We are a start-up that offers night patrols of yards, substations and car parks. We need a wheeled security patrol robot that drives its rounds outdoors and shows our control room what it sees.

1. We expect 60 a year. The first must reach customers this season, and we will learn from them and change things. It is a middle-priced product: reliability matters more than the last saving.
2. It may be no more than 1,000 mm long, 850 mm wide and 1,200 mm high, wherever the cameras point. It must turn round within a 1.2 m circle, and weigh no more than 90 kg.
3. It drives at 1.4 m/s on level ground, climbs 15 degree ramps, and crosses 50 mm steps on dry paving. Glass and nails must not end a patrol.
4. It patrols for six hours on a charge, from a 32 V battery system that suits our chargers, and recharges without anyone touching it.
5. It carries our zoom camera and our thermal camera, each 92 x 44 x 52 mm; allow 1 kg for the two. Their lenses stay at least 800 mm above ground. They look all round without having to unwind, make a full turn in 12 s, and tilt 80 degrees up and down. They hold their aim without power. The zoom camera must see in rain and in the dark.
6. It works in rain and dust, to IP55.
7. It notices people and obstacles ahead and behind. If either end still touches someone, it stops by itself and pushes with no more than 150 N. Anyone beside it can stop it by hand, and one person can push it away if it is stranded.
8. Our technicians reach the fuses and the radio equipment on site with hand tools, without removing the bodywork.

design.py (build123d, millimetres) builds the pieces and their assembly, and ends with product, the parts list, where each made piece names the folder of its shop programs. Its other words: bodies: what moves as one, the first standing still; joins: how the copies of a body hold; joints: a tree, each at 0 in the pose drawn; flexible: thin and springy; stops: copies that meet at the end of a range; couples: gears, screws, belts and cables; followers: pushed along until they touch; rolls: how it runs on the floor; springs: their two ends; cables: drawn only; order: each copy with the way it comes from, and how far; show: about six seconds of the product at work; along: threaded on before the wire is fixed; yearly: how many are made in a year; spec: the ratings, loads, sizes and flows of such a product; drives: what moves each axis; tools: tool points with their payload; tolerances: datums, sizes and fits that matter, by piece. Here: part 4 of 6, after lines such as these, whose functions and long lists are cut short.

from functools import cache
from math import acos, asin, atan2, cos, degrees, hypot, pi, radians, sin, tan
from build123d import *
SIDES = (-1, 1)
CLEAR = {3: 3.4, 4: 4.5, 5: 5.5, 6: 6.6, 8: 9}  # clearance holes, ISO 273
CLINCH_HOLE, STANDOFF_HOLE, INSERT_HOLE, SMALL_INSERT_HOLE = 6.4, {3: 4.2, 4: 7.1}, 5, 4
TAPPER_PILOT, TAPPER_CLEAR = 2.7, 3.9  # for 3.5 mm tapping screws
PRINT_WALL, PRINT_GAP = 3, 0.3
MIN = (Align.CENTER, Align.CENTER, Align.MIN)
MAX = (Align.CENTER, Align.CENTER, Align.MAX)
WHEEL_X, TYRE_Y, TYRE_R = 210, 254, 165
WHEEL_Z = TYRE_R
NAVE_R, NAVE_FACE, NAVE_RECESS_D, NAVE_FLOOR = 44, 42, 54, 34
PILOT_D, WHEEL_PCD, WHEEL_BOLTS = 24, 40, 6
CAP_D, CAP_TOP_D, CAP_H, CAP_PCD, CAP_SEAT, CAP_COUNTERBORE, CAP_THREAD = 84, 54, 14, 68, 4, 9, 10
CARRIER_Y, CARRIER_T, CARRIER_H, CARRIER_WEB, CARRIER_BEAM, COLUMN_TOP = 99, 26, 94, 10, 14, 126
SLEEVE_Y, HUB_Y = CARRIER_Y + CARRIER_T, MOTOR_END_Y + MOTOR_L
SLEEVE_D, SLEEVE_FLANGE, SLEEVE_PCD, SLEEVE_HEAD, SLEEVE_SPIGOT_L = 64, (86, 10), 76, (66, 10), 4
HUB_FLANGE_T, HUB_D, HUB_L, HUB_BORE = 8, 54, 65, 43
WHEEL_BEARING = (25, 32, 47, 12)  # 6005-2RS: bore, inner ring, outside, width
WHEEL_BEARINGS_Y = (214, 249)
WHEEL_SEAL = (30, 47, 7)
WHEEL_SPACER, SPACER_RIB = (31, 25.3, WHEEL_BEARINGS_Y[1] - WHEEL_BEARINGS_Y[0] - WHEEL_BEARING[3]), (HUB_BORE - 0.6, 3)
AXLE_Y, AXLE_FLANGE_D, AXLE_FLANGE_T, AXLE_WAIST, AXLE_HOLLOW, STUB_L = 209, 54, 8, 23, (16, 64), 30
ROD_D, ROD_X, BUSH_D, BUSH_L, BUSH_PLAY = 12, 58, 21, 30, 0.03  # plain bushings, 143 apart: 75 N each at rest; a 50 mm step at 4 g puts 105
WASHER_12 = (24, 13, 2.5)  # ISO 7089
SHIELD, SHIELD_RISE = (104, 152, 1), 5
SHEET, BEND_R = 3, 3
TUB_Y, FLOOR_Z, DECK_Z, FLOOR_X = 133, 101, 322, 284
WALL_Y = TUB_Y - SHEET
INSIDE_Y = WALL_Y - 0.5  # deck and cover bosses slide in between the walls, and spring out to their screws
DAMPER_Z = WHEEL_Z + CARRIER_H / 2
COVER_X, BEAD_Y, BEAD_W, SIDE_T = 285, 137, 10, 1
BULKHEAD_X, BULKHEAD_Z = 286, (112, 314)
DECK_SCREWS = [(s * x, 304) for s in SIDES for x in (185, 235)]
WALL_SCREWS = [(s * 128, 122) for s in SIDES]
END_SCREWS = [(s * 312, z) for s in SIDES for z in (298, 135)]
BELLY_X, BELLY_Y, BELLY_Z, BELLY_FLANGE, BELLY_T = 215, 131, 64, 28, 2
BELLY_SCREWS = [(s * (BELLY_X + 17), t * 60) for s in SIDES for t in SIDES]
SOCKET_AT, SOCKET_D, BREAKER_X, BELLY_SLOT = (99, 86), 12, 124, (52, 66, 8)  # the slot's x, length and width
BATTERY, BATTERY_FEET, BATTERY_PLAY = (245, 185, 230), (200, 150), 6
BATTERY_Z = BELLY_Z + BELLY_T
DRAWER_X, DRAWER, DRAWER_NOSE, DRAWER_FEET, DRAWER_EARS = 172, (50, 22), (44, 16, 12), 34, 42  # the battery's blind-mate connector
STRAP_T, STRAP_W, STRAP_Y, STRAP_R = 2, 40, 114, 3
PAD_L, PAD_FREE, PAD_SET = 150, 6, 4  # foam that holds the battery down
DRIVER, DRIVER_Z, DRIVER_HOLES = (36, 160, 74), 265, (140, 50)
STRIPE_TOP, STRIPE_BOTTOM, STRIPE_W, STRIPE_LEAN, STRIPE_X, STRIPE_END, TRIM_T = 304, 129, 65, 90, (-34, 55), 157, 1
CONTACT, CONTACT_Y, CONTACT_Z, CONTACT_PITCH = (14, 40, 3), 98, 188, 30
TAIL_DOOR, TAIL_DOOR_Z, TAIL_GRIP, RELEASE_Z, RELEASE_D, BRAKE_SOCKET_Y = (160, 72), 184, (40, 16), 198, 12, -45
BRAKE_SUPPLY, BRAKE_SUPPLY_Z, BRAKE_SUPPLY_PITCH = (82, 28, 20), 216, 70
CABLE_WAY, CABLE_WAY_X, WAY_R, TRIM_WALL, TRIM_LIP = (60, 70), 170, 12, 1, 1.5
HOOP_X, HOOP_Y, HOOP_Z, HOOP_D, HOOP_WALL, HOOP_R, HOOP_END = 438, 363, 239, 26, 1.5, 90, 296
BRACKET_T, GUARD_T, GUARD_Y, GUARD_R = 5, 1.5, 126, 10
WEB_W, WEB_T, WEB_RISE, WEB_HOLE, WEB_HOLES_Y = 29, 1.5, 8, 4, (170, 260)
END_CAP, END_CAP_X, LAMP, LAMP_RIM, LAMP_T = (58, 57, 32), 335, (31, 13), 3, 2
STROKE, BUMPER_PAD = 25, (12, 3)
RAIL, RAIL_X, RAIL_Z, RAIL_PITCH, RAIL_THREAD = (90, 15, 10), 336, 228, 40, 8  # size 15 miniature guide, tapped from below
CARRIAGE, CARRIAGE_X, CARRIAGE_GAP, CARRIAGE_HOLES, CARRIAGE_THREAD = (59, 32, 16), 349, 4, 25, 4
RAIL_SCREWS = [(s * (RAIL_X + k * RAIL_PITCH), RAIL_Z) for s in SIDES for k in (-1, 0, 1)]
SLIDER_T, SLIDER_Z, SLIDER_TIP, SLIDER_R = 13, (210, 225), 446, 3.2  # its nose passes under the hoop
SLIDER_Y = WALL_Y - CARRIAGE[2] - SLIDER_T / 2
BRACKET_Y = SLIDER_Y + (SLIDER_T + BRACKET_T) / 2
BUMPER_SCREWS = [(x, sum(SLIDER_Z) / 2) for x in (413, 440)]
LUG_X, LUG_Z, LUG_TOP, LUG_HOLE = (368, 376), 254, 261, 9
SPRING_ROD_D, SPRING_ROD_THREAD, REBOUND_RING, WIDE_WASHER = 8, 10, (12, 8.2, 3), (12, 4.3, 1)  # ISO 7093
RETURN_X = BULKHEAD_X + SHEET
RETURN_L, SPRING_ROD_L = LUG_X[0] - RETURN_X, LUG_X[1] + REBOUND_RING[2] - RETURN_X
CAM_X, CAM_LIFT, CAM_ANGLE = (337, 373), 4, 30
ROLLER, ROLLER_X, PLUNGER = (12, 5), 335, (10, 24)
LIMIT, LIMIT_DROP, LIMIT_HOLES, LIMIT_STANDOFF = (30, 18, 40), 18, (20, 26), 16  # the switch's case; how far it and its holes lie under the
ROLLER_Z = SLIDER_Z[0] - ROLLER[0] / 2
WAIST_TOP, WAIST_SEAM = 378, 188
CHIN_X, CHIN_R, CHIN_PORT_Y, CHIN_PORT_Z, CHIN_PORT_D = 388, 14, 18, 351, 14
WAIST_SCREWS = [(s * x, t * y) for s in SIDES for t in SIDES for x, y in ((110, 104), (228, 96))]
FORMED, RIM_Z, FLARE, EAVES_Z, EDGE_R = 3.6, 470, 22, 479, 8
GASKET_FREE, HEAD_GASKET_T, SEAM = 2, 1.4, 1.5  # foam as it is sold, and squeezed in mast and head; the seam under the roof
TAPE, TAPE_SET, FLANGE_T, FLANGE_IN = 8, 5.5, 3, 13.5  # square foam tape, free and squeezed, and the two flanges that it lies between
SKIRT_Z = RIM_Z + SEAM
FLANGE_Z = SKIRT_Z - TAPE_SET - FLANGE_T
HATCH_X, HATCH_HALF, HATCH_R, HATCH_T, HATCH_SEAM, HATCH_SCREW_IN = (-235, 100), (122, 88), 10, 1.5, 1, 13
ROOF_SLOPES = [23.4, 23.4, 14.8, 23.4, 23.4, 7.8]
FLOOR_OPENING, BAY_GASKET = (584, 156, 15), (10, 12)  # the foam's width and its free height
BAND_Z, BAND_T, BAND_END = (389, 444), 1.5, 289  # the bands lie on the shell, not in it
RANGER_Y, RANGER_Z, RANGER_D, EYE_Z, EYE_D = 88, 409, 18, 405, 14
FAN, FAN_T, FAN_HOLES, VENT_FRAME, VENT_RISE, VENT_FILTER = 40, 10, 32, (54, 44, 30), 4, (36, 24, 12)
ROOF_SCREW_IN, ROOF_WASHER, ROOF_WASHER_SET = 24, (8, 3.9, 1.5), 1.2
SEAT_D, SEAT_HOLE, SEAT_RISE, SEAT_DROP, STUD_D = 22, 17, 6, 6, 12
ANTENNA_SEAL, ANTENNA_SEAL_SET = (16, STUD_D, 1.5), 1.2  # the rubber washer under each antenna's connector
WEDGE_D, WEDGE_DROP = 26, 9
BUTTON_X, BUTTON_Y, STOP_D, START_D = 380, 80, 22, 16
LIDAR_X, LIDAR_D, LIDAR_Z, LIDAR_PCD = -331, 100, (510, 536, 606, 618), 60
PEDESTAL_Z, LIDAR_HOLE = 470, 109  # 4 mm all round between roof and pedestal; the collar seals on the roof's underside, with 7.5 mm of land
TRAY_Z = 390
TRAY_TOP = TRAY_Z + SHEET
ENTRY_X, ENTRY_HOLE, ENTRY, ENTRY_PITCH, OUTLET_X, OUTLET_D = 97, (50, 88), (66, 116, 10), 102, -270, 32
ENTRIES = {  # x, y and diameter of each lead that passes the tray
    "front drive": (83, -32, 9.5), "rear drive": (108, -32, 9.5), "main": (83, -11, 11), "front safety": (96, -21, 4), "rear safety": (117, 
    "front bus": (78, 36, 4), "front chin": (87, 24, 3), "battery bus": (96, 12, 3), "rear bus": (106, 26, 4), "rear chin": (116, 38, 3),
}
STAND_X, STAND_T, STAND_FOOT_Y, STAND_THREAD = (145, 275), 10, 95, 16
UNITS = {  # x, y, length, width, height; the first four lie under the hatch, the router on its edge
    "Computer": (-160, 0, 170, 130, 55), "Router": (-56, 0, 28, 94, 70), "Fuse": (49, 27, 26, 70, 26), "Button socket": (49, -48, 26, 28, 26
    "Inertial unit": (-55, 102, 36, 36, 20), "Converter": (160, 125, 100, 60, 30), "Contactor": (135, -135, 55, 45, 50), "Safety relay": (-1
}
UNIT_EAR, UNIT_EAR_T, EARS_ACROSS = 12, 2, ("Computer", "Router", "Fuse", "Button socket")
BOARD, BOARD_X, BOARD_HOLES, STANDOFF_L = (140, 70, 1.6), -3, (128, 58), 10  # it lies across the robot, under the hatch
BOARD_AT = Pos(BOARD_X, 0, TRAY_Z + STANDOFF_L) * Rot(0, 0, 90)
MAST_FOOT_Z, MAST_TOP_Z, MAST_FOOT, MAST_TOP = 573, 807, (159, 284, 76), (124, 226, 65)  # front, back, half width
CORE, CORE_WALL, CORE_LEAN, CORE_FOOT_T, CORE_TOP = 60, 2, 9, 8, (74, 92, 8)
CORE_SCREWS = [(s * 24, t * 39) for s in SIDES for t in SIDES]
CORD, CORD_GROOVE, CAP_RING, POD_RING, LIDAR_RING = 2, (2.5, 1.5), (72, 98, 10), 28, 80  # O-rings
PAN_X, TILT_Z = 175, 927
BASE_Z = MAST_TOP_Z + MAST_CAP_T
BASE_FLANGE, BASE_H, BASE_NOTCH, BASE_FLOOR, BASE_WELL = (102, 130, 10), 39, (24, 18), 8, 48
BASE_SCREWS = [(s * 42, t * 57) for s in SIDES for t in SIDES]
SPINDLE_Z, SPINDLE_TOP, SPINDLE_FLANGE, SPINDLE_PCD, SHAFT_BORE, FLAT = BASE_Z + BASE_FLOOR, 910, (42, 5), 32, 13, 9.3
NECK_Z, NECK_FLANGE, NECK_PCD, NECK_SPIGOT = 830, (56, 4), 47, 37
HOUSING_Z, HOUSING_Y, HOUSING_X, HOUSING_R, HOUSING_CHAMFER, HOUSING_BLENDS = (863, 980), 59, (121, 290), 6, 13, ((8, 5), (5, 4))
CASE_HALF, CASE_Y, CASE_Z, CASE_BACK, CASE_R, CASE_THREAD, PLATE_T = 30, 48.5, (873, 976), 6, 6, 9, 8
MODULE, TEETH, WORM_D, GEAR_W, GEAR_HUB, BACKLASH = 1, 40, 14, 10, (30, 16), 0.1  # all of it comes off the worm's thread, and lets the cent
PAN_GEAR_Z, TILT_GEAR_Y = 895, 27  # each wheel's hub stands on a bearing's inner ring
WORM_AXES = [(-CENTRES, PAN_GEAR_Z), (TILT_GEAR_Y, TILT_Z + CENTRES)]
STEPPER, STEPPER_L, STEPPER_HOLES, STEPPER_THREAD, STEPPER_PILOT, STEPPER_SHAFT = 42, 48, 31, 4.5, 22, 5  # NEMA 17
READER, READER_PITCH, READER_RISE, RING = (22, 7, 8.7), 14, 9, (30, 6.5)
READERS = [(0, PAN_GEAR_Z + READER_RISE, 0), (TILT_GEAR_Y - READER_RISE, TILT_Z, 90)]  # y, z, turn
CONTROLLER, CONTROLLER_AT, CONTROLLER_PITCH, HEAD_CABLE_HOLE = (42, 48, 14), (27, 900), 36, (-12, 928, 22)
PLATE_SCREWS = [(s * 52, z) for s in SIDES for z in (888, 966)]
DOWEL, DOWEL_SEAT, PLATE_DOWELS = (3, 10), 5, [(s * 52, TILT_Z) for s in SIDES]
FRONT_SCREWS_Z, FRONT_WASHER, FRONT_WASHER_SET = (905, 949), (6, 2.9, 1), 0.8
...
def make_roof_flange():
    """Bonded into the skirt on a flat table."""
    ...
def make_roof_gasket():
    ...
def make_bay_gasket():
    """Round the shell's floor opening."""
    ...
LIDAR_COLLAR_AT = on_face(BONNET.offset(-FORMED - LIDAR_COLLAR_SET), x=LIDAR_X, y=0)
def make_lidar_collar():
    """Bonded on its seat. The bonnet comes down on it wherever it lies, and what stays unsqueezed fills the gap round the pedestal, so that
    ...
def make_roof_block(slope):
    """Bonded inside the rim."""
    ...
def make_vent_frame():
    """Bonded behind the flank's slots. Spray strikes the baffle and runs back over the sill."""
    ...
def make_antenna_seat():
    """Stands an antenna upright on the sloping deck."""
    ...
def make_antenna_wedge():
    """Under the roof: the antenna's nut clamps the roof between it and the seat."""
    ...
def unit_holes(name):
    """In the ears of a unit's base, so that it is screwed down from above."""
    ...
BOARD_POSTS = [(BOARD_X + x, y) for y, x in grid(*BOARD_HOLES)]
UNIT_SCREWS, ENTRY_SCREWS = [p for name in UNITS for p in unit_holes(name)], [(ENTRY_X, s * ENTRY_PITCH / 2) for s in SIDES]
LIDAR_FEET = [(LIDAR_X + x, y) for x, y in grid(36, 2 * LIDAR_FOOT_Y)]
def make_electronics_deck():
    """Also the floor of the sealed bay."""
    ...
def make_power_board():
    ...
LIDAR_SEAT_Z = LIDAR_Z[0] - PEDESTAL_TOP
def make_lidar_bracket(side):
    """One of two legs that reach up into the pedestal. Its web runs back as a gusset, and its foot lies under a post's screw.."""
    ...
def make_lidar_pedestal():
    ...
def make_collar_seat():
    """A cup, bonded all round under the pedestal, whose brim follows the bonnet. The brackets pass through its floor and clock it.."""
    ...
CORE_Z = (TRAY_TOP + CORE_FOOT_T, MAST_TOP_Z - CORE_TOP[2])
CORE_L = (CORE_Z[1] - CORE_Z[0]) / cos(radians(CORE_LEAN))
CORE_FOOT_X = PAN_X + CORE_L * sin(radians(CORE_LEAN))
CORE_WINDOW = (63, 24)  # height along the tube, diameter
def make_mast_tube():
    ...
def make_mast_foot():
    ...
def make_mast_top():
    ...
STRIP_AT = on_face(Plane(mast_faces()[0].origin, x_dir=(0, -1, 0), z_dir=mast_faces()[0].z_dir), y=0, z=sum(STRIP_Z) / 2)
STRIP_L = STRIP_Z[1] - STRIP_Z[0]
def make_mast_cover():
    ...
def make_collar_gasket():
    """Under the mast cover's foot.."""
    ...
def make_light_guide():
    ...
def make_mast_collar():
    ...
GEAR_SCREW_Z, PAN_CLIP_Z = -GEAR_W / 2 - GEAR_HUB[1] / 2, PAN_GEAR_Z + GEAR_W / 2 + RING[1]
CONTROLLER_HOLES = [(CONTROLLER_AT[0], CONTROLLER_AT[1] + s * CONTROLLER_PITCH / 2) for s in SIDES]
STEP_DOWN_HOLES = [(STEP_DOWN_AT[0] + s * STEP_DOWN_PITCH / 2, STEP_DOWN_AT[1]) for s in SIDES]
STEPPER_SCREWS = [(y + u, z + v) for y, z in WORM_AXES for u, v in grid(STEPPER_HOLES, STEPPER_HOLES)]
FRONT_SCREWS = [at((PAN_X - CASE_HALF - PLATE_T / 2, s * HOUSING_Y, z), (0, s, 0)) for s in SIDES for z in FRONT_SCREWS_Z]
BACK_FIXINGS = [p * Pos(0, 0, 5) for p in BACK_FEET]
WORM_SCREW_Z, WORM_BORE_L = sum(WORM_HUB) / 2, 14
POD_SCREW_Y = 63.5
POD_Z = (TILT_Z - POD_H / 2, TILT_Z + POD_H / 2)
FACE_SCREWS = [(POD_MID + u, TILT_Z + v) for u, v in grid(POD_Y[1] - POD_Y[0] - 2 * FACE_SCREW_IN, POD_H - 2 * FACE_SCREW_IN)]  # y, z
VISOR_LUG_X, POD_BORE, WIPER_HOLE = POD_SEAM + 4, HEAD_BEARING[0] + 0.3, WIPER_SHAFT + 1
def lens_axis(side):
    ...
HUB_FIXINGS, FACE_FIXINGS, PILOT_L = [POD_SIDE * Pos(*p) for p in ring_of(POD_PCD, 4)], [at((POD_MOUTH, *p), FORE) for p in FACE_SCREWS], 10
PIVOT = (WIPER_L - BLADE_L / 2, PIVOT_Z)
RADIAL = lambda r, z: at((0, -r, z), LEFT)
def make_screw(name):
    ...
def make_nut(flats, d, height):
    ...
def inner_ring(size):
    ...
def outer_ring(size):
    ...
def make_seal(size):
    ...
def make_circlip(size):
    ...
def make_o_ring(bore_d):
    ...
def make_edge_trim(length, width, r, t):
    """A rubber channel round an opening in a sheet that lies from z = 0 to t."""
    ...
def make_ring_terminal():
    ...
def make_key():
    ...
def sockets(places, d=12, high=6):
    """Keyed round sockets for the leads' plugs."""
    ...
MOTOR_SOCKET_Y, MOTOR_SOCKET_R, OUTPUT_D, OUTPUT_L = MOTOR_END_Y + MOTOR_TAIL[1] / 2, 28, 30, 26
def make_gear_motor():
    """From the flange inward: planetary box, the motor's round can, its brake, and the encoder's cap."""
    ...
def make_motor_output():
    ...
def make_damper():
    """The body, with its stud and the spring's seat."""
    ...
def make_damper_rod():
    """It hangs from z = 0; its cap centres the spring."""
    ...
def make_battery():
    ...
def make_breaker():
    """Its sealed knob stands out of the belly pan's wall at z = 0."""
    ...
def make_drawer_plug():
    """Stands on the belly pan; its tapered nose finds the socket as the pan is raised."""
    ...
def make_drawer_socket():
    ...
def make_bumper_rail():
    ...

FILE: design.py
@cache
def make_bumper_carriage():
    """Its origin lies on the rail's foot."""
    with BuildPart() as carriage:
        with Locations((0, 0, CARRIAGE_GAP)):
            Box(*CARRIAGE[:2], CARRIAGE[2] - CARRIAGE_GAP, align=MIN)
        Box(RAIL[0], RAIL[1] + 0.1, RAIL[2] + 0.05, align=MIN, mode=Mode.SUBTRACT)
        with Locations(*[at((0, s * RAIL[1] / 2, RAIL[2] - 3), AFT) for s in SIDES]):
            Cylinder(1.17, CARRIAGE[0])
        bore([(*p, CARRIAGE[2]) for p in grid(CARRIAGE_HOLES, CARRIAGE_HOLES)], 3, CARRIAGE_THREAD)
    return carriage.part


@cache
def make_bumper_pad():
    with BuildPart() as pad:
        Cone(BUMPER_PAD[0] / 2 - 1, BUMPER_PAD[0] / 2, BUMPER_PAD[1], align=MAX)
    return pad.part


@cache
def make_bumper_switch():
    """The case; its origin is the roller's middle."""
    with BuildPart() as case:
        with Locations((0, 0, -LIMIT_DROP)):
            Box(*LIMIT, align=MAX)
            Cylinder(PLUNGER[0] / 2 + 2.5, 6, align=MIN)
        bore([(0, 0, 0)], PLUNGER[0] + 0.1, PLUNGER[1] + CAM_LIFT + 1)
        bore([at((s * LIMIT_HOLES[0] / 2, LIMIT[1] / 2, -LIMIT_HOLES[1]), RIGHT) for s in SIDES], CLEAR[4], LIMIT[1])
    return case.part


@cache
def make_switch_plunger():
    with BuildPart() as plunger:
        with Locations((0, 0, -2)):
            Cylinder(PLUNGER[0] / 2, PLUNGER[1] - 2, align=MAX)
        Cylinder(ROLLER[0] / 2, ROLLER[1], rotation=(90, 0, 0))
    return plunger.part


DRIVER_SOCKETS = [(-45, 27), (45, 27), (-16, 10), (16, 10), (-16, -15), (16, -15)]  # motors; power and bus; safety
DRIVER_INPUTS, DRIVER_INPUT_X = (0, 40), 15  # underneath: brake release and bumper switch


@cache
def make_driver():
    """Its z points away from the bulkhead."""
    with BuildPart() as driver:
        Box(DRIVER[1], DRIVER[2], SHEET, align=MIN)
        Box(DRIVER_HOLES[0] - 16, DRIVER[2], DRIVER[0] - 6, align=MIN)
        sockets([(*p, DRIVER[0] - 6) for p in DRIVER_SOCKETS], 14)
        sockets([at((-y, -DRIVER[2] / 2, DRIVER_INPUT_X), LEFT) for y in DRIVER_INPUTS], 10)
        bore([(*p, SHEET) for p in grid(*DRIVER_HOLES)], CLEAR[5], SHEET)
    return driver.part


@cache
def make_cable_entry():
    with BuildPart() as frame:
        with BuildSketch():
            RectangleRounded(*ENTRY[:2], 6)
        extrude(amount=ENTRY[2])
        for x, y, d in [*ENTRIES.values(), *[(*p, CLEAR[5]) for p in ENTRY_SCREWS]]:
            bore([(x - ENTRY_X, y, ENTRY[2])], d, ENTRY[2])
    return frame.part


@cache
def make_air_outlet():
    with BuildPart() as outlet:
        turn([(12, -12), (OUTLET_D / 2, -12), (OUTLET_D / 2, 0), (19, 0), (19, 7), (12, 7)])
    return outlet.part


COMPUTER_PORTS = {  # along its nose and both sides, so that their leads run outboard and leave the hatch's opening free
    **{name: (-70, 20 * k - 30) for k, name in enumerate(("front left ranger", "front eye", "lidar", "front right ranger"))},
    **{name: (76 - 16 * k, -55) for k, name in enumerate(("router", "rear eye", "rear left ranger", "power", "relay"))},
    **{name: (76 - 16 * k, 55) for k, name in enumerate(("light", "inertial", "front bus", "front chin", "battery bus", "rear bus", "rear chin", "rear right ranger", "speaker"))},
}
PORTS = {  # sockets on top of each unit, from its middle
    "Computer": list(COMPUTER_PORTS.values()), "Inertial unit": [(0, 0)], "Converter": [(-35, -20), (-35, 0), (-35, 20)], "Button socket": [(0, -8), (0, 8)],
    "Router": [(7, v) for v in range(-40, 41, 16)] + [(-7, v) for v in (32, -32, 0)], "Fuse": [(0, 27), (0, -27), (-6, 13)], "Contactor": [(0, -14), (15, 10), (-15, 10), (19, -14)],
    "Safety relay": [(u, v) for u in (22, 0) for v in (-13, 0, 13)] + [(-22, 0)],
}
CONTROLLER_PORTS = [(u, v) for u in (-14, 14) for v in (-15, 0, 15)] + [(0, -7), (0, 7)]
BOARD_PLUGS = {"relay": (-46, -25), "fan": (-19, -25), "computer": (-5, -25), "head": (9, -25), "router": (23, -25), "light": (39, -25), "inlet": (24, 25), "colours": (48, 26)}


def port(name, k):
    x, y, _, _, high = UNITS[name]
    return (x + PORTS[name][k][0], y + PORTS[name][k][1], TRAY_TOP + high + 5)


@cache
def make_unit(name):
    x, y, length, width, high = UNITS[name]
    with BuildPart() as unit:
        Box(length, width, high, align=MIN)
        fillet(unit.edges().filter_by(Axis.Z), 3)
        if name in ("Computer", "Converter"):
            with Locations((0, 0, high)), GridLocations(0, 10, 1, min(width // 10 - 1, 9)):
                Box(length - 55, 6, 10, align=MAX, mode=Mode.SUBTRACT)
        sockets([(*p, high) for p in PORTS[name]], 12 if name in ("Fuse", "Contactor") else 8, 5)
        Box(length + 2 * UNIT_EAR * (name not in EARS_ACROSS), width + 2 * UNIT_EAR * (name in EARS_ACROSS), UNIT_EAR_T, align=MIN)
        bore([(u - x, v - y, UNIT_EAR_T) for u, v in unit_holes(name)], CLEAR[5], UNIT_EAR_T)
    return unit.part


@cache
def make_panel_part(d, flange, high, length, cup=0.0):
    """A round part that sits in a panel: its flange stands on z = 0, its barrel goes down."""
    with BuildPart() as part:
        turn([(0, -length), (d / 2, -length), (d / 2, 0), (flange / 2, 0), (flange / 2, high - 0.8), (flange / 2 - 0.8, high), (0, high)])
        if cup:
            bore([(0, 0, high)], cup, high - 0.5)
    return part.part


@cache
def make_stop_button():
    with BuildPart() as button:
        turn([(0, -34), (STOP_D / 2, -34), (STOP_D / 2, 0), (14.5, 0), (14.5, 7), (10, 8), (10, 13), (19, 13), (19, 22), (0, 22)])
        fillet(button.faces().sort_by(Axis.Z)[-1].edges(), 6)
    return button.part


@cache
def make_chin_ranger():
    with BuildPart() as ranger:
        Box(56, 20, 12, align=MAX)
        with GridLocations(2 * CHIN_PORT_Y, 0, 2, 1):
            Cylinder(CHIN_PORT_D / 2, PRINT_WALL, align=MIN)
    return ranger.part


@cache
def make_vent_unit(blades):
    """The fan, or the speaker of the same size."""
    with BuildPart() as unit:
        Box(FAN, FAN, FAN_T, align=MIN)
        fillet(unit.edges().filter_by(Axis.Z), 4)
        bore([(*p, FAN_T) for p in grid(FAN_HOLES, FAN_HOLES)], TAPPER_CLEAR, FAN_T)
        if blades:
            bore([(0, 0, FAN_T)], FAN - 4, FAN_T)
            Cylinder(9, FAN_T, align=MIN)
            with PolarLocations(13, blades):
                Box(12, 1.5, FAN_T, align=MIN)
        else:
            Cone(17, 6, 5, align=MIN, mode=Mode.SUBTRACT)
    return unit.part


STUD_L, WHITE_FOOT = 25, 21
CONNECTOR_HEX, CONNECTOR_THREAD = (17, 4), (11.1, 9, 0.907)  # flats and height; diameter, length and pitch of a TNC thread
ANTENNA_RISE = SEAT_RISE + CONNECTOR_HEX[1]


@cache
def make_antenna_connector():
    """Stays in the roof. A spanner holds its flats while the antenna is screwed on or off from above."""
    (flats, high), (d, length, _) = CONNECTOR_HEX, CONNECTOR_THREAD
    with BuildPart() as connector:
        turn([(0, -STUD_L), (STUD_D / 2, -STUD_L), (STUD_D / 2, 0), (d / 2, 0), (d / 2, high + length), (0, high + length)])
        with BuildSketch():
            RegularPolygon(flats / 2, 6, major_radius=False)
        extrude(amount=high)
    return connector.part


@cache
def make_antenna(d, length, tip):
    with BuildPart() as antenna:
        turn([(0, 0), (d / 2, 0), (d / 2, length), (0, length)])
        if tip:
            fillet(antenna.faces().sort_by(Axis.Z)[-1].edges(), tip)
        bore([at((0, 0, 0), DOWN)], CONNECTOR_THREAD[0], CONNECTOR_THREAD[1] + 1)
    return antenna.part


@cache
def make_radome():
    with BuildPart() as radome:
        turn([(0, 0), (12, 0), (12, 15), (11.3, 15.5), (12, 16), (12, 158), (12.8, 158), (12.8, 174), (11.8, 175), (0, 175)])
    return radome.part


@cache
def make_lidar(k):
    """Base, window and cap."""
    high = LIDAR_Z[k + 1] - LIDAR_Z[k]
    with BuildPart() as part:
        turn([(0, 0), *rod_profile(LIDAR_D - k % 2, high), (0, high)])
        if k == 0:
            bore([at((*p, 0), DOWN) for p in ring_of(LIDAR_PCD, 4)], 4, 11)
            sockets([at((0, 0, 0), DOWN)])
    return part.part


@cache
def make_block(length, width, high):
    with BuildPart() as block:
        Box(length, width, high, align=MIN)
    return block.part


@cache
def make_disc(d, high):
    with BuildPart() as disc:
        Cylinder(d / 2, high, align=MIN)
    return disc.part


@cache
def make_stepper():
    """Its face is at z = 0, its body above."""
    with BuildPart() as motor:
        Box(STEPPER, STEPPER, STEPPER_L, align=MIN)
        chamfer(motor.edges().filter_by(Axis.Z), 4)
        Cylinder(STEPPER_PILOT / 2 - 0.02, 2, align=MAX)
        bore([at((0, 0, -2), DOWN)], STEPPER_SHAFT + 0.1, 22)
        bore([at((*p, 0), DOWN) for p in grid(STEPPER_HOLES, STEPPER_HOLES)], 3, STEPPER_THREAD)
        sockets([(0, 0, STEPPER_L)], 8, 3)
    return motor.part


@cache
def make_flatted_shaft(d, low, high, flat_to, turned):
    with BuildPart() as shaft:
        with Locations((0, 0, low)):
            Cylinder(d / 2, high - low, align=MIN)
        with Locations(Rot(0, 0, turned) * Pos(d / 2 - 0.5, 0, low)):
            Box(d, d, flat_to - low, align=(Align.MIN, Align.CENTER, Align.MIN), mode=Mode.SUBTRACT)
    return shaft.part


@cache
def make_bored_case(d, length, hole, depth):
    """The case of a small round motor; its shaft comes out at z = 0."""
    with BuildPart() as case:
        Cylinder(d / 2, length, align=MAX)
        bore([(0, 0, 0)], hole, depth)
    return case.part


SLIP_RING_L = 24


@cache
def make_slip_ring(rotor):
    """The case, or the rotor that it shuts in."""
    play = 0 if rotor else 0.05
    drum = [(0, -15 - play), (4.5 + play, -15 - play), (4.5 + play, play - 3), (2.5 + play, play - 3), (2.5 + play, 4 * rotor)]
    with BuildPart() as part:
        turn(drum + ([(0, 4)] if rotor else [(SHAFT_BORE / 2 - 0.05, 0), (SHAFT_BORE / 2 - 0.05, -SLIP_RING_L), (0, -SLIP_RING_L)]))
    return part.part


@cache
def make_module(size, pitch, screw=3):
    """A potted block between two ears, 3 thick."""
    with BuildPart() as module:
        Box(*size[:2], 3, align=MIN)
        Box(pitch - 2 * screw - 1, size[1], size[2], align=MIN)
        bore([(s * pitch / 2, 0, 3) for s in SIDES], CLEAR[screw], 3)
    return module.part


@cache
def make_controller():
    with BuildPart() as controller:
        Box(*CONTROLLER, align=MIN)
        holes = [(0, s * CONTROLLER_PITCH / 2, CONTROLLER[2]) for s in SIDES]
        sockets([(*p, CONTROLLER[2]) for p in CONTROLLER_PORTS], 6, 2)
        bore(holes, 6.5, CONTROLLER[2] - 3)
        bore(holes, CLEAR[3], CONTROLLER[2])
    return controller.part


@cache
def make_camera(side):
    """Its origin is on the lens axis, at the front of its body."""
    with BuildPart() as camera:
        Box(*CAMERA, align=(Align.MIN, Align.CENTER, Align.CENTER))
        with Locations(at((0, 0, 0), FORE)):
            Cylinder(lens_axis(side)[2] / 2 - 4, 10, align=MIN)
        bore([at((x - CAMERA_X, 0, -CAMERA[2] / 2), DOWN) for x in CAMERA_SCREWS_X], 3, 10)
        sockets([at((CAMERA[0], 0, TILT_Z - lens_axis(side)[1]), AFT)], 8, 3)
    return camera.part


@cache
def make_wiper_blade():
    """A thin lip on a stiff back, with a fork at its middle."""
    half = [(0.3, -0.5 - WIPER_PRESS), (0.9, 1), (1.8, 1), (1.8, 3)]
    with BuildPart() as blade:
        with BuildSketch(Plane.XZ.offset(-PIVOT[0])):
            Polygon(*half, *[(-x, z) for x, z in half[::-1]], align=None)
        extrude(amount=BLADE_L / 2, both=True)
        with Locations((0, PIVOT[0], 1.5)):
            Box(DOWEL[1], 7, 6.7, align=MIN)
        with Locations((0, PIVOT[0], 3)):
            Box(LEAF[0] + 0.4, 7, 6, align=MIN, mode=Mode.SUBTRACT)
        bore([at((DOWEL[1] / 2, *PIVOT), AFT)], *DOWEL)
    return blade.part


# ---------------------------------------------------------------- places

def sides(points, y, turned=False):
    """Places on both flanks, for points in x and z; their z points outward, or inward if turned."""
    return [at((x, s * y, z), (0, -s if turned else s, 0)) for s in SIDES for x, z in points]


def on_corners(points, y):
    return [c * Pos(*p, y) for c in CORNERS for p in points]


def plan(points, z, way=UP):
    return [at((*p, z), way) for p in points]


def on_bumpers(points, y, way=None):
    """Places at both ends and on both sides, for points in x and z of the rear bumper. With no way, their z points inboard."""
    return [e * at((x, s * y, z), way or (0, -s, 0), RIGHT if way else AFT) for e in ENDS for s in SIDES for x, z in points]


def pod_place(side, x, y, z, way=FORE, x_dir=None):
    return at((x, side * y, z), way, x_dir)


HUB = [(0, 0)]
MOTORS = [p * Rot(0, 0, turned) for p, turned in zip(on_corners(HUB, HUB_Y), (-90, 90, 90, -90))]  # each socket faces the robot's middle
HOOPS = [e * Pos(0, 0, HOOP_Z) for e in ENDS]
FLIPS = [Rot(0, 0, 0), Rot(180, 0, 0)]
END_CAPS = [h * f * Pos(END_CAP_X - END_CAP[0] / 2, HOOP_Y, 0) for h in HOOPS for f in FLIPS]
LAMPS = [p * at((0, CAP_FACE - 0.5, 0), (0, 1, 0), AFT) for p in END_CAPS]
BULKHEADS = [e * at((BULKHEAD_X, 0, 0), AFT, (0, 1, 0)) for e in ENDS]
LIMITS = [e * Pos(ROLLER_X, TUB_Y - LIMIT_STANDOFF - LIMIT[1] / 2, ROLLER_Z) for e in ENDS]
RAILS, SPRING_RODS = on_bumpers([(RAIL_X, RAIL_Z)], WALL_Y), on_bumpers([(RETURN_X, LUG_Z)], SLIDER_Y, AFT)
BRAKE_SUPPLY_AT = at((RETURN_X, 0, BRAKE_SUPPLY_Z), AFT, RIGHT)
DRIVERS = [e * at((BULKHEAD_X, 0, DRIVER_Z), FORE, (0, -1, 0)) for e in ENDS]
VENT_FRAMES = [v * Pos(0, 0, -FORMED) * Rot(0, 180, 0) for v in VENTS]
VENT_MOUTHS = [v * Pos(0, VENT_RISE, VENT_FRAME[2]) for v in VENT_FRAMES]
HATCH_SCREWS = [HATCH_AT * Pos(*p) for p in hatch_screws()]
BUSHINGS = [at((*p, WHEEL_Z + z), way) for p in RODS for z, way in ((-CARRIER_H / 2, UP), (COLUMN_TOP, DOWN))]
DRIVER_SCREWS = [d * Pos(*p, SHEET) for d in DRIVERS for p in grid(*DRIVER_HOLES)]
CASE_AT = at((PAN_X, 0, 0), AFT, (0, 1, 0))
PAN_GEAR_AT, TILT_GEAR_AT = at((PAN_X, 0, PAN_GEAR_Z), UP, (0, -1, 0)), at((PAN_X, TILT_GEAR_Y, TILT_Z), LEFT, DOWN)
WORMS = [at((PAN_X, *WORM_AXES[0]), AFT, (0, 1, 0)), at((PAN_X, *WORM_AXES[1]), AFT, DOWN)]
TILT_AT = at((PAN_X, 0, TILT_Z), (0, 1, 0), UP)
CHEEKS = [at((PAN_X, 0, TILT_Z), (0, s, 0), (0, 0, s)) for s in SIDES]
READER_PLACES = [CASE_AT * Pos(y, z, CASE_HALF - CASE_BACK) * Rot(0, 0, a) * Rot(180, 0, 0) for y, z, a in READERS]
WIPER = pod_place(-1, POD_X[0] - 0.5, *WIPER_AT, FORE, (0, -1, 0))
RINGS = [g * Pos(0, 0, GEAR_W / 2) for g in (PAN_GEAR_AT, TILT_GEAR_AT)]
CAMERA_SCREWS = [pod_place(s, x, lens_axis(s)[0], POD_Z[0], DOWN) for s in SIDES for x in CAMERA_SCREWS_X]
CORE_AT = Pos(CORE_FOOT_X, 0, CORE_Z[0]) * Rot(0, -CORE_LEAN, 0)
COUPLER, COUPLER_AT = (20, 50), CORE_AT * Pos(0, 0, CORE_L - 110)
CONTACT_NUTS = [p * Pos(0, 0, -CONTACT[2] - 2.5) * Rot(180, 0, 0) for p in CONTACT_SCREWS]
TERMINALS = [p * Pos(0, 0, -TERMINAL_T) for p in CONTACTS]
SLIP_RING_Z = 892
MAST_WAY = (-0.18, 0, 1)

SCREWS = {  # standard, places
    "Rod screw": ("ISO7380 M6x16", plan(RODS, FLOOR_Z, DOWN) + plan(RODS, DECK_Z)),
    "Damper screw": ("ISO7380 M5x10", plan(DAMPERS, DECK_Z)),
    "Belly screw": ("ISO7380 M5x10", plan(BELLY_SCREWS, FLOOR_Z - BELLY_T, DOWN)),
    "Battery screw": ("ISO7380 M5x10", plan(grid(*BATTERY_FEET) + PLUG_SCREWS, BELLY_Z, DOWN)),
    "Drawer screw": ("ISO7380 M5x10", plan(DRAWER_SCREWS, FLOOR_Z + 2 * SHEET)),
    "Strap screw": ("ISO7380 M5x8", plan(STRAP_SCREWS, FLOOR_Z + SHEET + STRAP_T)),
    "Driver screw": ("ISO7380 M5x10", DRIVER_SCREWS),
    "Side screw": ("ISO7380 M5x10", sides(DECK_SCREWS + WALL_SCREWS, TUB_Y + SIDE_T)),
    "End cover screw": ("ISO7380 M4x10", sides(END_SCREWS, TUB_Y + SIDE_T)),
    "Rail screw": ("ISO10642 M4x10", sides(RAIL_SCREWS, TUB_Y - 0.1)),
    "Slider screw": ("ISO4762 M3x16", on_bumpers(SLIDER_SCREWS, SLIDER_Y - SLIDER_T / 2)),
    "Spring rod screw": ("ISO7380 M4x10", [p * end for end in (at((0, 0, -SHEET), DOWN), Pos(0, 0, SPRING_ROD_L + WIDE_WASHER[2])) for p in SPRING_RODS]),
    "Switch screw": ("ISO4762 M4x25", [p * Pos(0, 0, LIMIT_STANDOFF + LIMIT[1]) for p in LIMIT_POSTS]),
    "Brake converter screw": ("ISO7380 M5x10", [at((RETURN_X + 3, *p), AFT) for p in BRAKE_SUPPLY_HOLES]),
    "Bumper screw": ("ISO7380 M5x16", [p * FLIPS[1] for p in on_bumpers(BUMPER_SCREWS, BRACKET_Y + BRACKET_T / 2)]),
    "Guard screw": ("ISO7380 M3x8", [ENDS[0] * at((p.X, s * BRACKET_Y, p.Y), (way.X, 0, way.Y)) * Pos(0, 0, GUARD_T) for p, way in guard_screws() for s in SIDES]),
    "End cap screw": ("TAPPING 3.5x9.5", [p * at((CAP_SCREW_X, 0, hand * END_CAP[2] / 2), (0, 0, hand)) for p, hand in zip(END_CAPS, 2 * SIDES)]),
    "Contact screw": ("ISO10642 M3x10", CONTACT_SCREWS),
    "Terminal screw": ("ISO10642 M3x8", [p * Pos(0, 0, CONTACT[2]) for p in CONTACTS]),
    "Sleeve screw": ("ISO4762 M5x20", on_corners(SLEEVE_SCREWS, SLEEVE_Y + SLEEVE_FLANGE[1] + SHIELD[2])),
    "Motor screw": ("ISO4762 M5x16", on_corners(MOTOR_SCREWS, HUB_Y + HUB_FLANGE_T)),
    "Hub screw": ("ISO4762 M5x25", on_corners(HUB_SCREWS, HUB_Y + HUB_FLANGE_T)),
    "Wheel bolt": ("ISO4762 M6x18", on_corners(ring_of(WHEEL_PCD, WHEEL_BOLTS, 0), TYRE_Y + NAVE_FLOOR)),
    "Cap screw": ("ISO7380 M4x12", on_corners(ring_of(CAP_PCD, 4), TYRE_Y + NAVE_FACE + CAP_SEAT)),
    "Post screw": ("ISO4762 M8x16", plan(POSTS, DECK_Z - SHEET, DOWN) + plan(POSTS[2:], TRAY_TOP) + plan(POSTS[:2], TRAY_TOP + SHEET)),
    "Stand screw": ("ISO7380 M6x16", plan(STAND_SCREWS, DECK_Z - SHEET, DOWN)),
    "Mast screw": ("ISO4762 M6x25", plan(MAST_SCREWS, CORE_Z[0])),
    "Shell screw": ("ISO4762 M5x70", plan(WAIST_SCREWS, WAIST_TOP + FORMED + 1)),
    "Vent screw": ("TAPPING 3.5x19", [v * Pos(*p, FAN_T) for v in VENT_MOUTHS for p in grid(FAN_HOLES, FAN_HOLES)[::3]]),
    "Unit screw": ("ISO7380 M5x8", plan(UNIT_SCREWS, TRAY_TOP + UNIT_EAR_T)),
    "Entry screw": ("ISO7380 M5x16", plan(ENTRY_SCREWS, TRAY_TOP + ENTRY[2])),
    "Board screw": ("ISO7380 M3x6", plan(BOARD_POSTS, TRAY_Z + STANDOFF_L + BOARD[2])),
    "Bracket screw": ("ISO7380 M5x10", plan(LIDAR_FEET, TRAY_TOP + SHEET)),
    "Lidar screw": ("ISO4762 M4x20", plan([(LIDAR_X + x, y) for x, y in ring_of(LIDAR_PCD, 4)], LIDAR_SEAT_Z - SHEET, DOWN)),
    "Roof screw": ("ISO7380 M4x12", [p * Pos(0, 0, ROOF_WASHER_SET) for p in ROOF_SCREWS]),
    "Hatch screw": ("ISO7380 M4x10", [p * Pos(0, 0, ROOF_WASHER_SET) for p in HATCH_SCREWS]),
    "Mast cap screw": ("ISO10642 M5x16", plan([(PAN_X + x, y) for x, y in CORE_SCREWS], BASE_Z)),
    "Base screw": ("ISO4762 M5x18", plan([(PAN_X + x, y) for x, y in BASE_SCREWS], BASE_Z + BASE_FLANGE[2])),
    "Spindle screw": ("ISO10642 M4x12", plan([(PAN_X + x, y) for x, y in ring_of(SPINDLE_PCD, 4)], BASE_Z + 0.1, DOWN)),
    "Neck screw": ("ISO7380 M3x10", plan([(PAN_X + x, y) for x, y in ring_of(NECK_PCD, 4)], HOUSING_Z[0] - NECK_FLANGE[1], DOWN)),
    "Stepper screw": ("ISO4762 M3x10", [CASE_AT * at((*p, CASE_HALF - CASE_BACK), DOWN) for p in STEPPER_SCREWS]),
    "Reader screw": ("ISO4762 M3x8", [p * Pos(s * READER_PITCH / 2, 0, 3) for p in READER_PLACES for s in SIDES]),
    "Controller screw": ("ISO4762 M3x8", [CASE_AT * Pos(*p, CASE_HALF + 3) for p in CONTROLLER_HOLES + STEP_DOWN_HOLES]),
    "Plate screw": ("ISO7380 M3x14", [CASE_AT * at((*p, -CASE_HALF - PLATE_T), DOWN) for p in PLATE_SCREWS]),
    "Front screw": ("ISO7380 M3x10", [p * Pos(0, 0, FRONT_WASHER_SET) for p in FRONT_SCREWS]),
    "Back screw": ("ISO4762 M3x12", BACK_FIXINGS),
    "Worm set screw": ("ISO4026 M3x4", [w * RADIAL(STEPPER_SHAFT / 2 - 0.5 + 4, WORM_SCREW_Z) for w in WORMS]),
    "Wheel set screw": ("ISO4026 M5x6", [PAN_GEAR_AT * RADIAL(FLAT + 6, GEAR_SCREW_Z)]),
    "Tilt stop screw": ("ISO4762 M5x10", [TILT_GEAR_AT * RADIAL(FLAT + 10, GEAR_SCREW_Z)]),
    "Pod set screw": ("ISO4026 M4x6", [c * RADIAL(FLAT + 6, POD_SCREW_Y) for c in CHEEKS]),
    "Pod screw": ("ISO7380 M4x10", [c * at((*p, POD_Y[0] - POD_FLANGE[1]), DOWN) for c in CHEEKS for p in ring_of(POD_PCD, 4)]),
    "Camera screw": ("ISO7380 M3x25", [p * Pos(0, 0, FRONT_WASHER_SET) for p in CAMERA_SCREWS]),

    "Face screw": ("ISO7380 M3x10", [pod_place(s, POD_X[0] + FACE_SINK[1], *p) for s in SIDES for p in FACE_SCREWS]),
    "Wiper screw": ("ISO7380 M3x6", [WIPER * Pos(0, LEAF_SCREW_Y, LEAF_Z + LEAF[1])]),
    "Visor screw": ("TAPPING 3.5x13", [p for s in SIDES for p in (pod_place(s, VISOR_LUG_X - 5, POD_MID, VISOR_SCREW_Z), pod_place(s, VISOR_POST_X, POD_MID, POD_Z[1] + 4, UP))]),
}
NUTS = {  # self-clinching M5, by the sheet that they are pressed into
    "Tub": plan(BELLY_SCREWS, FLOOR_Z + SHEET) + plan(STRAP_SCREWS + DRAWER_SCREWS, FLOOR_Z, DOWN) + sides(WALL_SCREWS, WALL_Y, True),
    "Bulkhead": [p * at((0, 0, -2 * SHEET), DOWN) for p in DRIVER_SCREWS] + [at((BULKHEAD_X, *p), FORE) for p in BRAKE_SUPPLY_HOLES],
    "Deck": sides(DECK_SCREWS, INSIDE_Y - SHEET, True) + plan(WAIST_SCREWS, DECK_Z - SHEET, DOWN),
    "Electronics deck": plan(LIDAR_FEET + UNIT_SCREWS + ENTRY_SCREWS, TRAY_Z, DOWN),
}
INSERTS = {  # heat-set M4
    "Cover insert": sides(END_SCREWS, INSIDE_Y),
    "Roof insert": [p * Pos(0, 0, -FORMED) for p in ROOF_SCREWS],
    "Hatch insert": [p * Pos(0, 0, -HATCH_T) for p in HATCH_SCREWS],
    "Pod insert": HUB_FIXINGS,
}
SMALL_INSERTS = {  # heat-set M3
    "Face insert": FACE_FIXINGS,
    "Wiper insert": [WIPER * Pos(0, LEAF_SCREW_Y, LEAF_Z)],
}


def put(places, piece):
    return [place * piece for place in places]


def screws(name):
    return put(SCREWS[name][1], make_screw(SCREWS[name][0]))


if __name__ == "__main__":
    assembly = Compound(children=[
        Pos() * make_tub(),  # Tub-1
        *put(BULKHEADS, make_bulkhead()),  # Bulkhead
        Pos() * make_deck(),  # Deck-1
        Pos() * make_belly_pan(),  # Belly pan-1
        at((BELLY_SLOT[0], BELLY_T - BELLY_Y, SOCKET_AT[1]), RIGHT, AFT) * make_belly_vent(),  # Belly vent-1
        Pos(0, 0, BATTERY_Z) * make_battery(),  # Battery-1
        SWITCH * make_breaker(),  # Main breaker-1
        SWITCH * make_nut(18, 12, 6),  # Breaker nut-1
        Pos(DRAWER_X, 0, BATTERY_Z) * make_drawer_plug(),  # Battery plug-1
        Pos(DRAWER_X, 0, FLOOR_Z + SHEET) * make_drawer_socket(),  # Battery socket-1
        Pos() * make_battery_strap(),  # Battery strap-1
        Pos(0, 0, BATTERY_Z + BATTERY[2] + PAD_SET - PAD_FREE) * make_battery_pad(),  # Battery pad-1
        *put([Pos(s * CABLE_WAY_X, 0, DECK_Z - SHEET) for s in SIDES], make_edge_trim(*CABLE_WAY, WAY_R, SHEET)),  # Edge trim
        SOCKET * make_panel_part(SOCKET_D, 17, 7, 14, 10),  # Charging socket-1
        SOCKET * at((0, 0, -BELLY_T), DOWN) * make_nut(18, 12, 6),  # Socket nut-1
        *put(DRIVERS, make_driver()),  # Wheel driver
        *put([Plane.XZ.offset(-s * (TUB_Y + SIDE_T / 2)).location for s in SIDES], make_side_cover()),  # Side cover
        *put([Plane.XZ.offset(-s * (TUB_Y + SIDE_T + TRIM_T / 2)).location for s in SIDES], make_trim_plate(0)),  # Front trim plate
        *put([Plane.XZ.offset(-s * (TUB_Y + SIDE_T + TRIM_T / 2)).location for s in SIDES], make_trim_plate(1)),  # Rear trim plate
        ENDS[0] * make_nose_cover(),  # Nose cover-1
        ENDS[1] * make_tail_cover(),  # Tail cover-1
        *put(CONTACTS, make_charging_contact()),  # Charging contact
        *put(CONTACT_NUTS, make_nut(5.5, 3, 2.4)),  # Contact nut
        *put(TERMINALS, make_ring_terminal()),  # Ring terminal
        *put([p * Pos(0, 0, -0.5) for p in TERMINALS], tube(7, 3.2, 0.5)),  # Terminal washer
        *put([p * Pos(0, 0, -2.9) for p in TERMINALS], make_nut(5.5, 3, 2.4)),  # Terminal nut
        RELEASE_AT * make_panel_part(RELEASE_D, 15, 2.5, 22, 8),  # Brake release-1
        RELEASE_AT * Pos(0, 0, -8.5) * make_nut(18, RELEASE_D, 6),  # Brake release nut-1
        BRAKE_SOCKET_AT * make_panel_part(SOCKET_D, 17, 7, 14, 10),  # Brake socket-1
        BRAKE_SOCKET_AT * Pos(0, 0, -10) * make_nut(18, SOCKET_D, 6),  # Brake socket nut-1
        BRAKE_SUPPLY_AT * make_module(BRAKE_SUPPLY, BRAKE_SUPPLY_PITCH, 5),  # Brake converter-1
        *put(RAILS, make_bumper_rail()),  # Bumper rail
        *put(on_bumpers([(CARRIAGE_X, RAIL_Z)], WALL_Y), make_bumper_carriage()),  # Bumper carriage
        *put([e * Plane.XZ.offset(-s * SLIDER_Y).location for e in ENDS for s in SIDES], make_bumper_slider()),  # Bumper slider
        *put(SPRING_RODS, make_spring_rod()),  # Spring rod
        *put(SPRING_RODS, make_bumper_spring()),  # Bumper spring
        *put(on_bumpers([(LUG_X[1], LUG_Z)], SLIDER_Y, AFT), make_rebound_ring()),  # Rebound ring
        *put([p * Pos(0, 0, SPRING_ROD_L) for p in SPRING_RODS], tube(*WIDE_WASHER)),  # Spring rod washer
        *put(on_bumpers([(RETURN_X, RAIL_Z)], SLIDER_Y, FORE), make_bumper_pad()),  # Bumper pad
        *put(LIMIT_POSTS, tube(STANDOFF_HOLE[4], 4, LIMIT_STANDOFF)),  # Switch standoff
        *put(LIMITS, make_bumper_switch()),  # Bumper switch
        *put(LIMITS, make_switch_plunger()),  # Switch plunger
        *put(HOOPS, make_bumper_hoop()),  # Bumper hoop
        *put([ENDS[0] * Plane.XZ.offset(-s * BRACKET_Y).location for s in SIDES], make_bumper_bracket()),  # Bumper bracket
        *put([Plane.XZ.offset(-s * BRACKET_Y).location for s in SIDES], make_tail_bracket()),  # Tail bracket
        *put([h * Pos(0, 0, WEB_RISE + WEB_T / 2) * f for h in HOOPS for f in FLIPS], make_bumper_web()),  # Bumper web
        ENDS[0] * make_bumper_guard(),  # Bumper guard-1
        *put(END_CAPS[::2], make_end_cap(-1)),  # End cap
        *put(END_CAPS[1::2], make_end_cap(1)),  # Mirrored end cap
        *put(LAMPS, make_lamp_bezel()),  # Reflector bezel
        *put(LAMPS, make_reflector()),  # Reflector
        *put(plan(RODS, FLOOR_Z + SHEET), make_guide_rod()),  # Guide rod
        *put(plan(RODS, FLOOR_Z + SHEET), make_droop_buffer()),  # Droop buffer
        *put(plan(RODS, DECK_Z - SHEET, DOWN), make_bump_sleeve()),  # Bump sleeve
        *put(plan(DAMPERS, DECK_Z - SHEET, DOWN), make_spring()),  # Spring
        *put(plan(DAMPERS, DAMPER_Z), make_damper()),  # Damper
        *put(plan(DAMPERS, DECK_Z - SHEET), make_damper_rod()),  # Damper rod
        *put(on_corners(HUB, CARRIER_Y), make_carrier()),  # Carrier
        *put(BUSHINGS, tube(BUSH_D - BUSH_PLAY, ROD_D, BUSH_L)),  # Guide bushing
        *put(on_corners(HUB, SLEEVE_Y), make_drive_sleeve()),  # Drive sleeve
        *put(MOTORS, make_gear_motor()),  # Gear motor
        *put(on_corners(HUB, HUB_Y - OUTPUT_L), make_motor_output()),  # Gear motor output
        *put(on_corners(HUB, HUB_Y), make_bearing_hub()),  # Bearing hub
        *put(on_corners(HUB, SLEEVE_Y + SLEEVE_FLANGE[1]), make_dust_shield()),  # Dust shield
        *put([c * Pos(0, 0, y) for c in CORNERS for y in WHEEL_BEARINGS_Y], outer_ring(WHEEL_BEARING)),  # Wheel bearing
        *put([c * Pos(0, 0, y) for c in CORNERS for y in WHEEL_BEARINGS_Y], inner_ring(WHEEL_BEARING)),  # Wheel bearing ring
        *put(on_corners(HUB, WHEEL_BEARINGS_Y[1] - WHEEL_SPACER[2] / 2), make_wheel_spacer()),  # Wheel spacer
        *put(on_corners(HUB, HUB_Y + HUB_L - WHEEL_SEAL[2]), make_seal(WHEEL_SEAL)),  # Wheel seal
        *put(on_corners(HUB, AXLE_Y), make_axle()),  # Axle
        *put([p * KEY_AT for p in on_corners(HUB, AXLE_Y)], make_key()),  # Axle key
        *put(on_corners(HUB, WHEEL_BEARINGS_Y[0] - AXLE_CLIP[2]), make_circlip(AXLE_CLIP)),  # Axle circlip
        *put(on_corners(HUB, TYRE_Y), make_rim()),  # Rim
        *put(on_corners(HUB, TYRE_Y), make_tyre()),  # Tyre
        *put(on_corners(HUB, TYRE_Y + NAVE_FACE), make_hub_cap()),  # Hub cap
        *put(plan(POSTS, DECK_Z), make_post()),  # Post
        *put([at((x, 0, DECK_Z), AFT, RIGHT) for x in STAND_X], make_mast_stand()),  # Mast stand
        *put(ENDS, make_waist_end()),  # Waist end
        *put(ENDS, make_waist_side()),  # Waist side
        *put([e * at((CHIN_X - PRINT_WALL, 0, CHIN_PORT_Z), AFT, (0, 1, 0)) for e in ENDS], make_chin_ranger()),  # Chin ranger
        Pos() * make_shell(),  # Shell-1
        *put(plan(WAIST_SCREWS, WAIST_TOP + FORMED), tube(10, 5.3, 1)),  # Shell washer
        Pos(0, 0, (WAIST_TOP + FORMED + TRAY_Z - BAY_GASKET[1]) / 2) * make_bay_gasket(),  # Bay gasket-1
        Pos() * make_band(-1),  # Front band-1
        Pos() * make_band(1),  # Rear band-1
        *put([p * Pos(0, 0, BAND_T) for p in RANGERS], make_panel_part(RANGER_D, 22, 2, 24, 14)),  # Ranger
        *put([p * Pos(0, 0, BAND_T) for p in EYES], make_panel_part(EYE_D, 17, 2, 22, 9)),  # Driving camera
        *put([p * Pos(0, 0, -FORMED - 4) for p in RANGERS], make_nut(24, RANGER_D, 4)),  # Ranger nut
        *put([p * Pos(0, 0, -FORMED - 4) for p in EYES], make_nut(17, EYE_D, 4)),  # Driving camera nut
        *put(VENT_FRAMES, make_vent_frame()),  # Vent frame
        *put([v * Pos(0, 0, -VENT_FILTER[2]) for v in VENT_MOUTHS], make_block(*VENT_FILTER)),  # Vent filter
        VENT_MOUTHS[0] * make_vent_unit(7),  # Fan-1
        VENT_MOUTHS[1] * make_vent_unit(0),  # Speaker-1
        *put(ROOF_BLOCKS, make_roof_block(ROOF_SLOPES[0])),  # Roof block
        *put(NOSE_BLOCKS, make_roof_block(ROOF_SLOPES[5])),  # Nose block
        *put(TAIL_BLOCKS, make_roof_block(ROOF_SLOPES[2])),  # Tail block
        Pos(0, 0, FLANGE_Z) * make_shell_flange(),  # Shell flange-1
        Pos(0, 0, SKIRT_Z - (TAPE + TAPE_SET) / 2) * make_roof_gasket(),  # Roof gasket-1
        Pos(0, 0, SKIRT_Z) * make_roof_flange(),  # Roof flange-1
        Pos() * make_roof(),  # Roof-1
        HATCH_AT * make_hatch_frame(),  # Hatch frame-1
        HATCH_AT * Pos(0, 0, -HATCH_T - (TAPE + TAPE_SET) / 2) * make_hatch_gasket(),  # Hatch gasket-1
        HATCH_AT * Pos(0, 0, -HATCH_T) * make_hatch(),  # Hatch-1
        *put([p * Pos(0, 0, (ROOF_WASHER_SET - ROOF_WASHER[2]) / 2) for p in ROOF_SCREWS + HATCH_SCREWS], tube(*ROOF_WASHER)),  # Roof washer
        LIDAR_COLLAR_AT * make_lidar_collar(),  # Lidar collar-1
        *put(SEATS, make_antenna_seat()),  # Antenna seat
        *put([p * Pos(0, 0, SEAT_RISE - ANTENNA_SEAL[2]) for p in SEATS], tube(*ANTENNA_SEAL)),  # Antenna seal
        *put([p * Pos(0, 0, SEAT_RISE) for p in SEATS], make_antenna_connector()),  # Antenna connector
        *put([p * Pos(0, 0, ANTENNA_RISE) for p in SEATS[:2]], make_antenna(24, WHITE_FOOT, 0)),  # Radio antenna
        *put([p * Pos(0, 0, ANTENNA_RISE + WHITE_FOOT) for p in SEATS[:2]], make_radome()),  # Radome
        *put([p * Pos(0, 0, ANTENNA_RISE) for p in SEATS[2:]], make_antenna(16.5, 191, 6)),  # Whip antenna
        *put(SEATS, make_antenna_wedge()),  # Antenna wedge
        *put([p * Pos(0, 0, -WEDGE_DROP - WASHER_12[2]) for p in SEATS], tube(*WASHER_12)),  # Antenna washer
        *put([p * Pos(0, 0, -WEDGE_DROP - WASHER_12[2] - 6) for p in SEATS], make_nut(18, STUD_D, 6)),  # Antenna nut
        STOP_AT * make_stop_button(),  # Stop button-1
        STOP_AT * Pos(0, 0, -FORMED - 5) * make_nut(27, STOP_D, 5),  # Stop button nut-1
        START_AT * make_panel_part(START_D, 22, 5, 28, 14),  # Start button-1
        START_AT * Pos(0, 0, -FORMED - 8) * make_nut(24, START_D, 8),  # Start button nut-1
        Pos(0, 0, TRAY_Z) * make_electronics_deck(),  # Electronics deck-1
        Pos(ENTRY_X, 0, TRAY_TOP) * make_cable_entry(),  # Cable entry-1
        at((OUTLET_X, 0, TRAY_Z), DOWN) * make_air_outlet(),  # Air outlet-1
        Pos(OUTLET_X, 0, TRAY_TOP) * make_nut(38, OUTLET_D, 6),  # Air outlet nut-1
        Pos(*UNITS["Computer"][:2], TRAY_TOP) * make_unit("Computer"),  # Computer-1
        Pos(*UNITS["Inertial unit"][:2], TRAY_TOP) * make_unit("Inertial unit"),  # Inertial unit-1
        Pos(*UNITS["Converter"][:2], TRAY_TOP) * make_unit("Converter"),  # Converter-1
        Pos(*UNITS["Router"][:2], TRAY_TOP) * make_unit("Router"),  # Router-1
        Pos(*UNITS["Fuse"][:2], TRAY_TOP) * make_unit("Fuse"),  # Fuse-1
        Pos(*UNITS["Button socket"][:2], TRAY_TOP) * make_unit("Button socket"),  # Button socket-1
        Pos(*UNITS["Contactor"][:2], TRAY_TOP) * make_unit("Contactor"),  # Contactor-1
        Pos(*UNITS["Safety relay"][:2], TRAY_TOP) * make_unit("Safety relay"),  # Safety relay-1
        *put(plan(BOARD_POSTS, TRAY_Z), tube(STANDOFF_HOLE[3], 3, STANDOFF_L)),  # Standoff
        BOARD_AT * make_power_board(),  # Power board-1
        Pos(LIDAR_X, 0, TRAY_TOP) * make_lidar_bracket(1),  # Lidar bracket-1
        Pos(LIDAR_X, 0, TRAY_TOP) * make_lidar_bracket(-1),  # Mirrored lidar bracket-1
        Pos(LIDAR_X, 0, PEDESTAL_Z) * make_lidar_pedestal(),  # Lidar pedestal-1
        Pos(LIDAR_X, 0, PEDESTAL_Z) * make_collar_seat(),  # Collar seat-1
        Pos(LIDAR_X, 0, LIDAR_Z[0] - CORD_GROOVE[1] / 2) * make_o_ring(LIDAR_RING),  # Lidar O-ring-1
        Pos(LIDAR_X, 0, LIDAR_Z[0]) * make_lidar(0),  # Lidar-1
        Pos(LIDAR_X, 0, LIDAR_Z[1]) * make_lidar(1),  # Lidar window-1
        Pos(LIDAR_X, 0, LIDAR_Z[2]) * make_lidar(2),  # Lidar cap-1
        Pos(0, 0, TRAY_TOP) * make_mast_foot(),  # Mast foot-1
        CORE_AT * make_mast_tube(),  # Mast tube-1
        CORE_AT * at((CORE_WALL - CORE / 2, 0, CORE_WINDOW[0]), FORE) * make_edge_trim(CORE_WINDOW[1], CORE_WINDOW[1], 0, CORE_WALL),  # Mast grommet-1
        COUPLER_AT * make_disc(*COUPLER),  # Head coupler-1
        Pos(PAN_X, 0, CORE_Z[1]) * make_mast_top(),  # Mast top-1
        Pos() * make_mast_collar(),  # Mast collar-1
        Pos(0, 0, MAST_FOOT_Z + (HEAD_GASKET_T - GASKET_FREE) / 2) * make_collar_gasket(),  # Collar gasket-1
        Pos() * make_mast_cover(),  # Mast cover-1
        STRIP_AT * Pos(0, 0, -PRINT_WALL) * make_light_guide(),  # Light guide-1
        STRIP_AT * Pos(0, 0, -PRINT_WALL - 3) * make_block(16, STRIP_L + 10, 3),  # Light strip-1
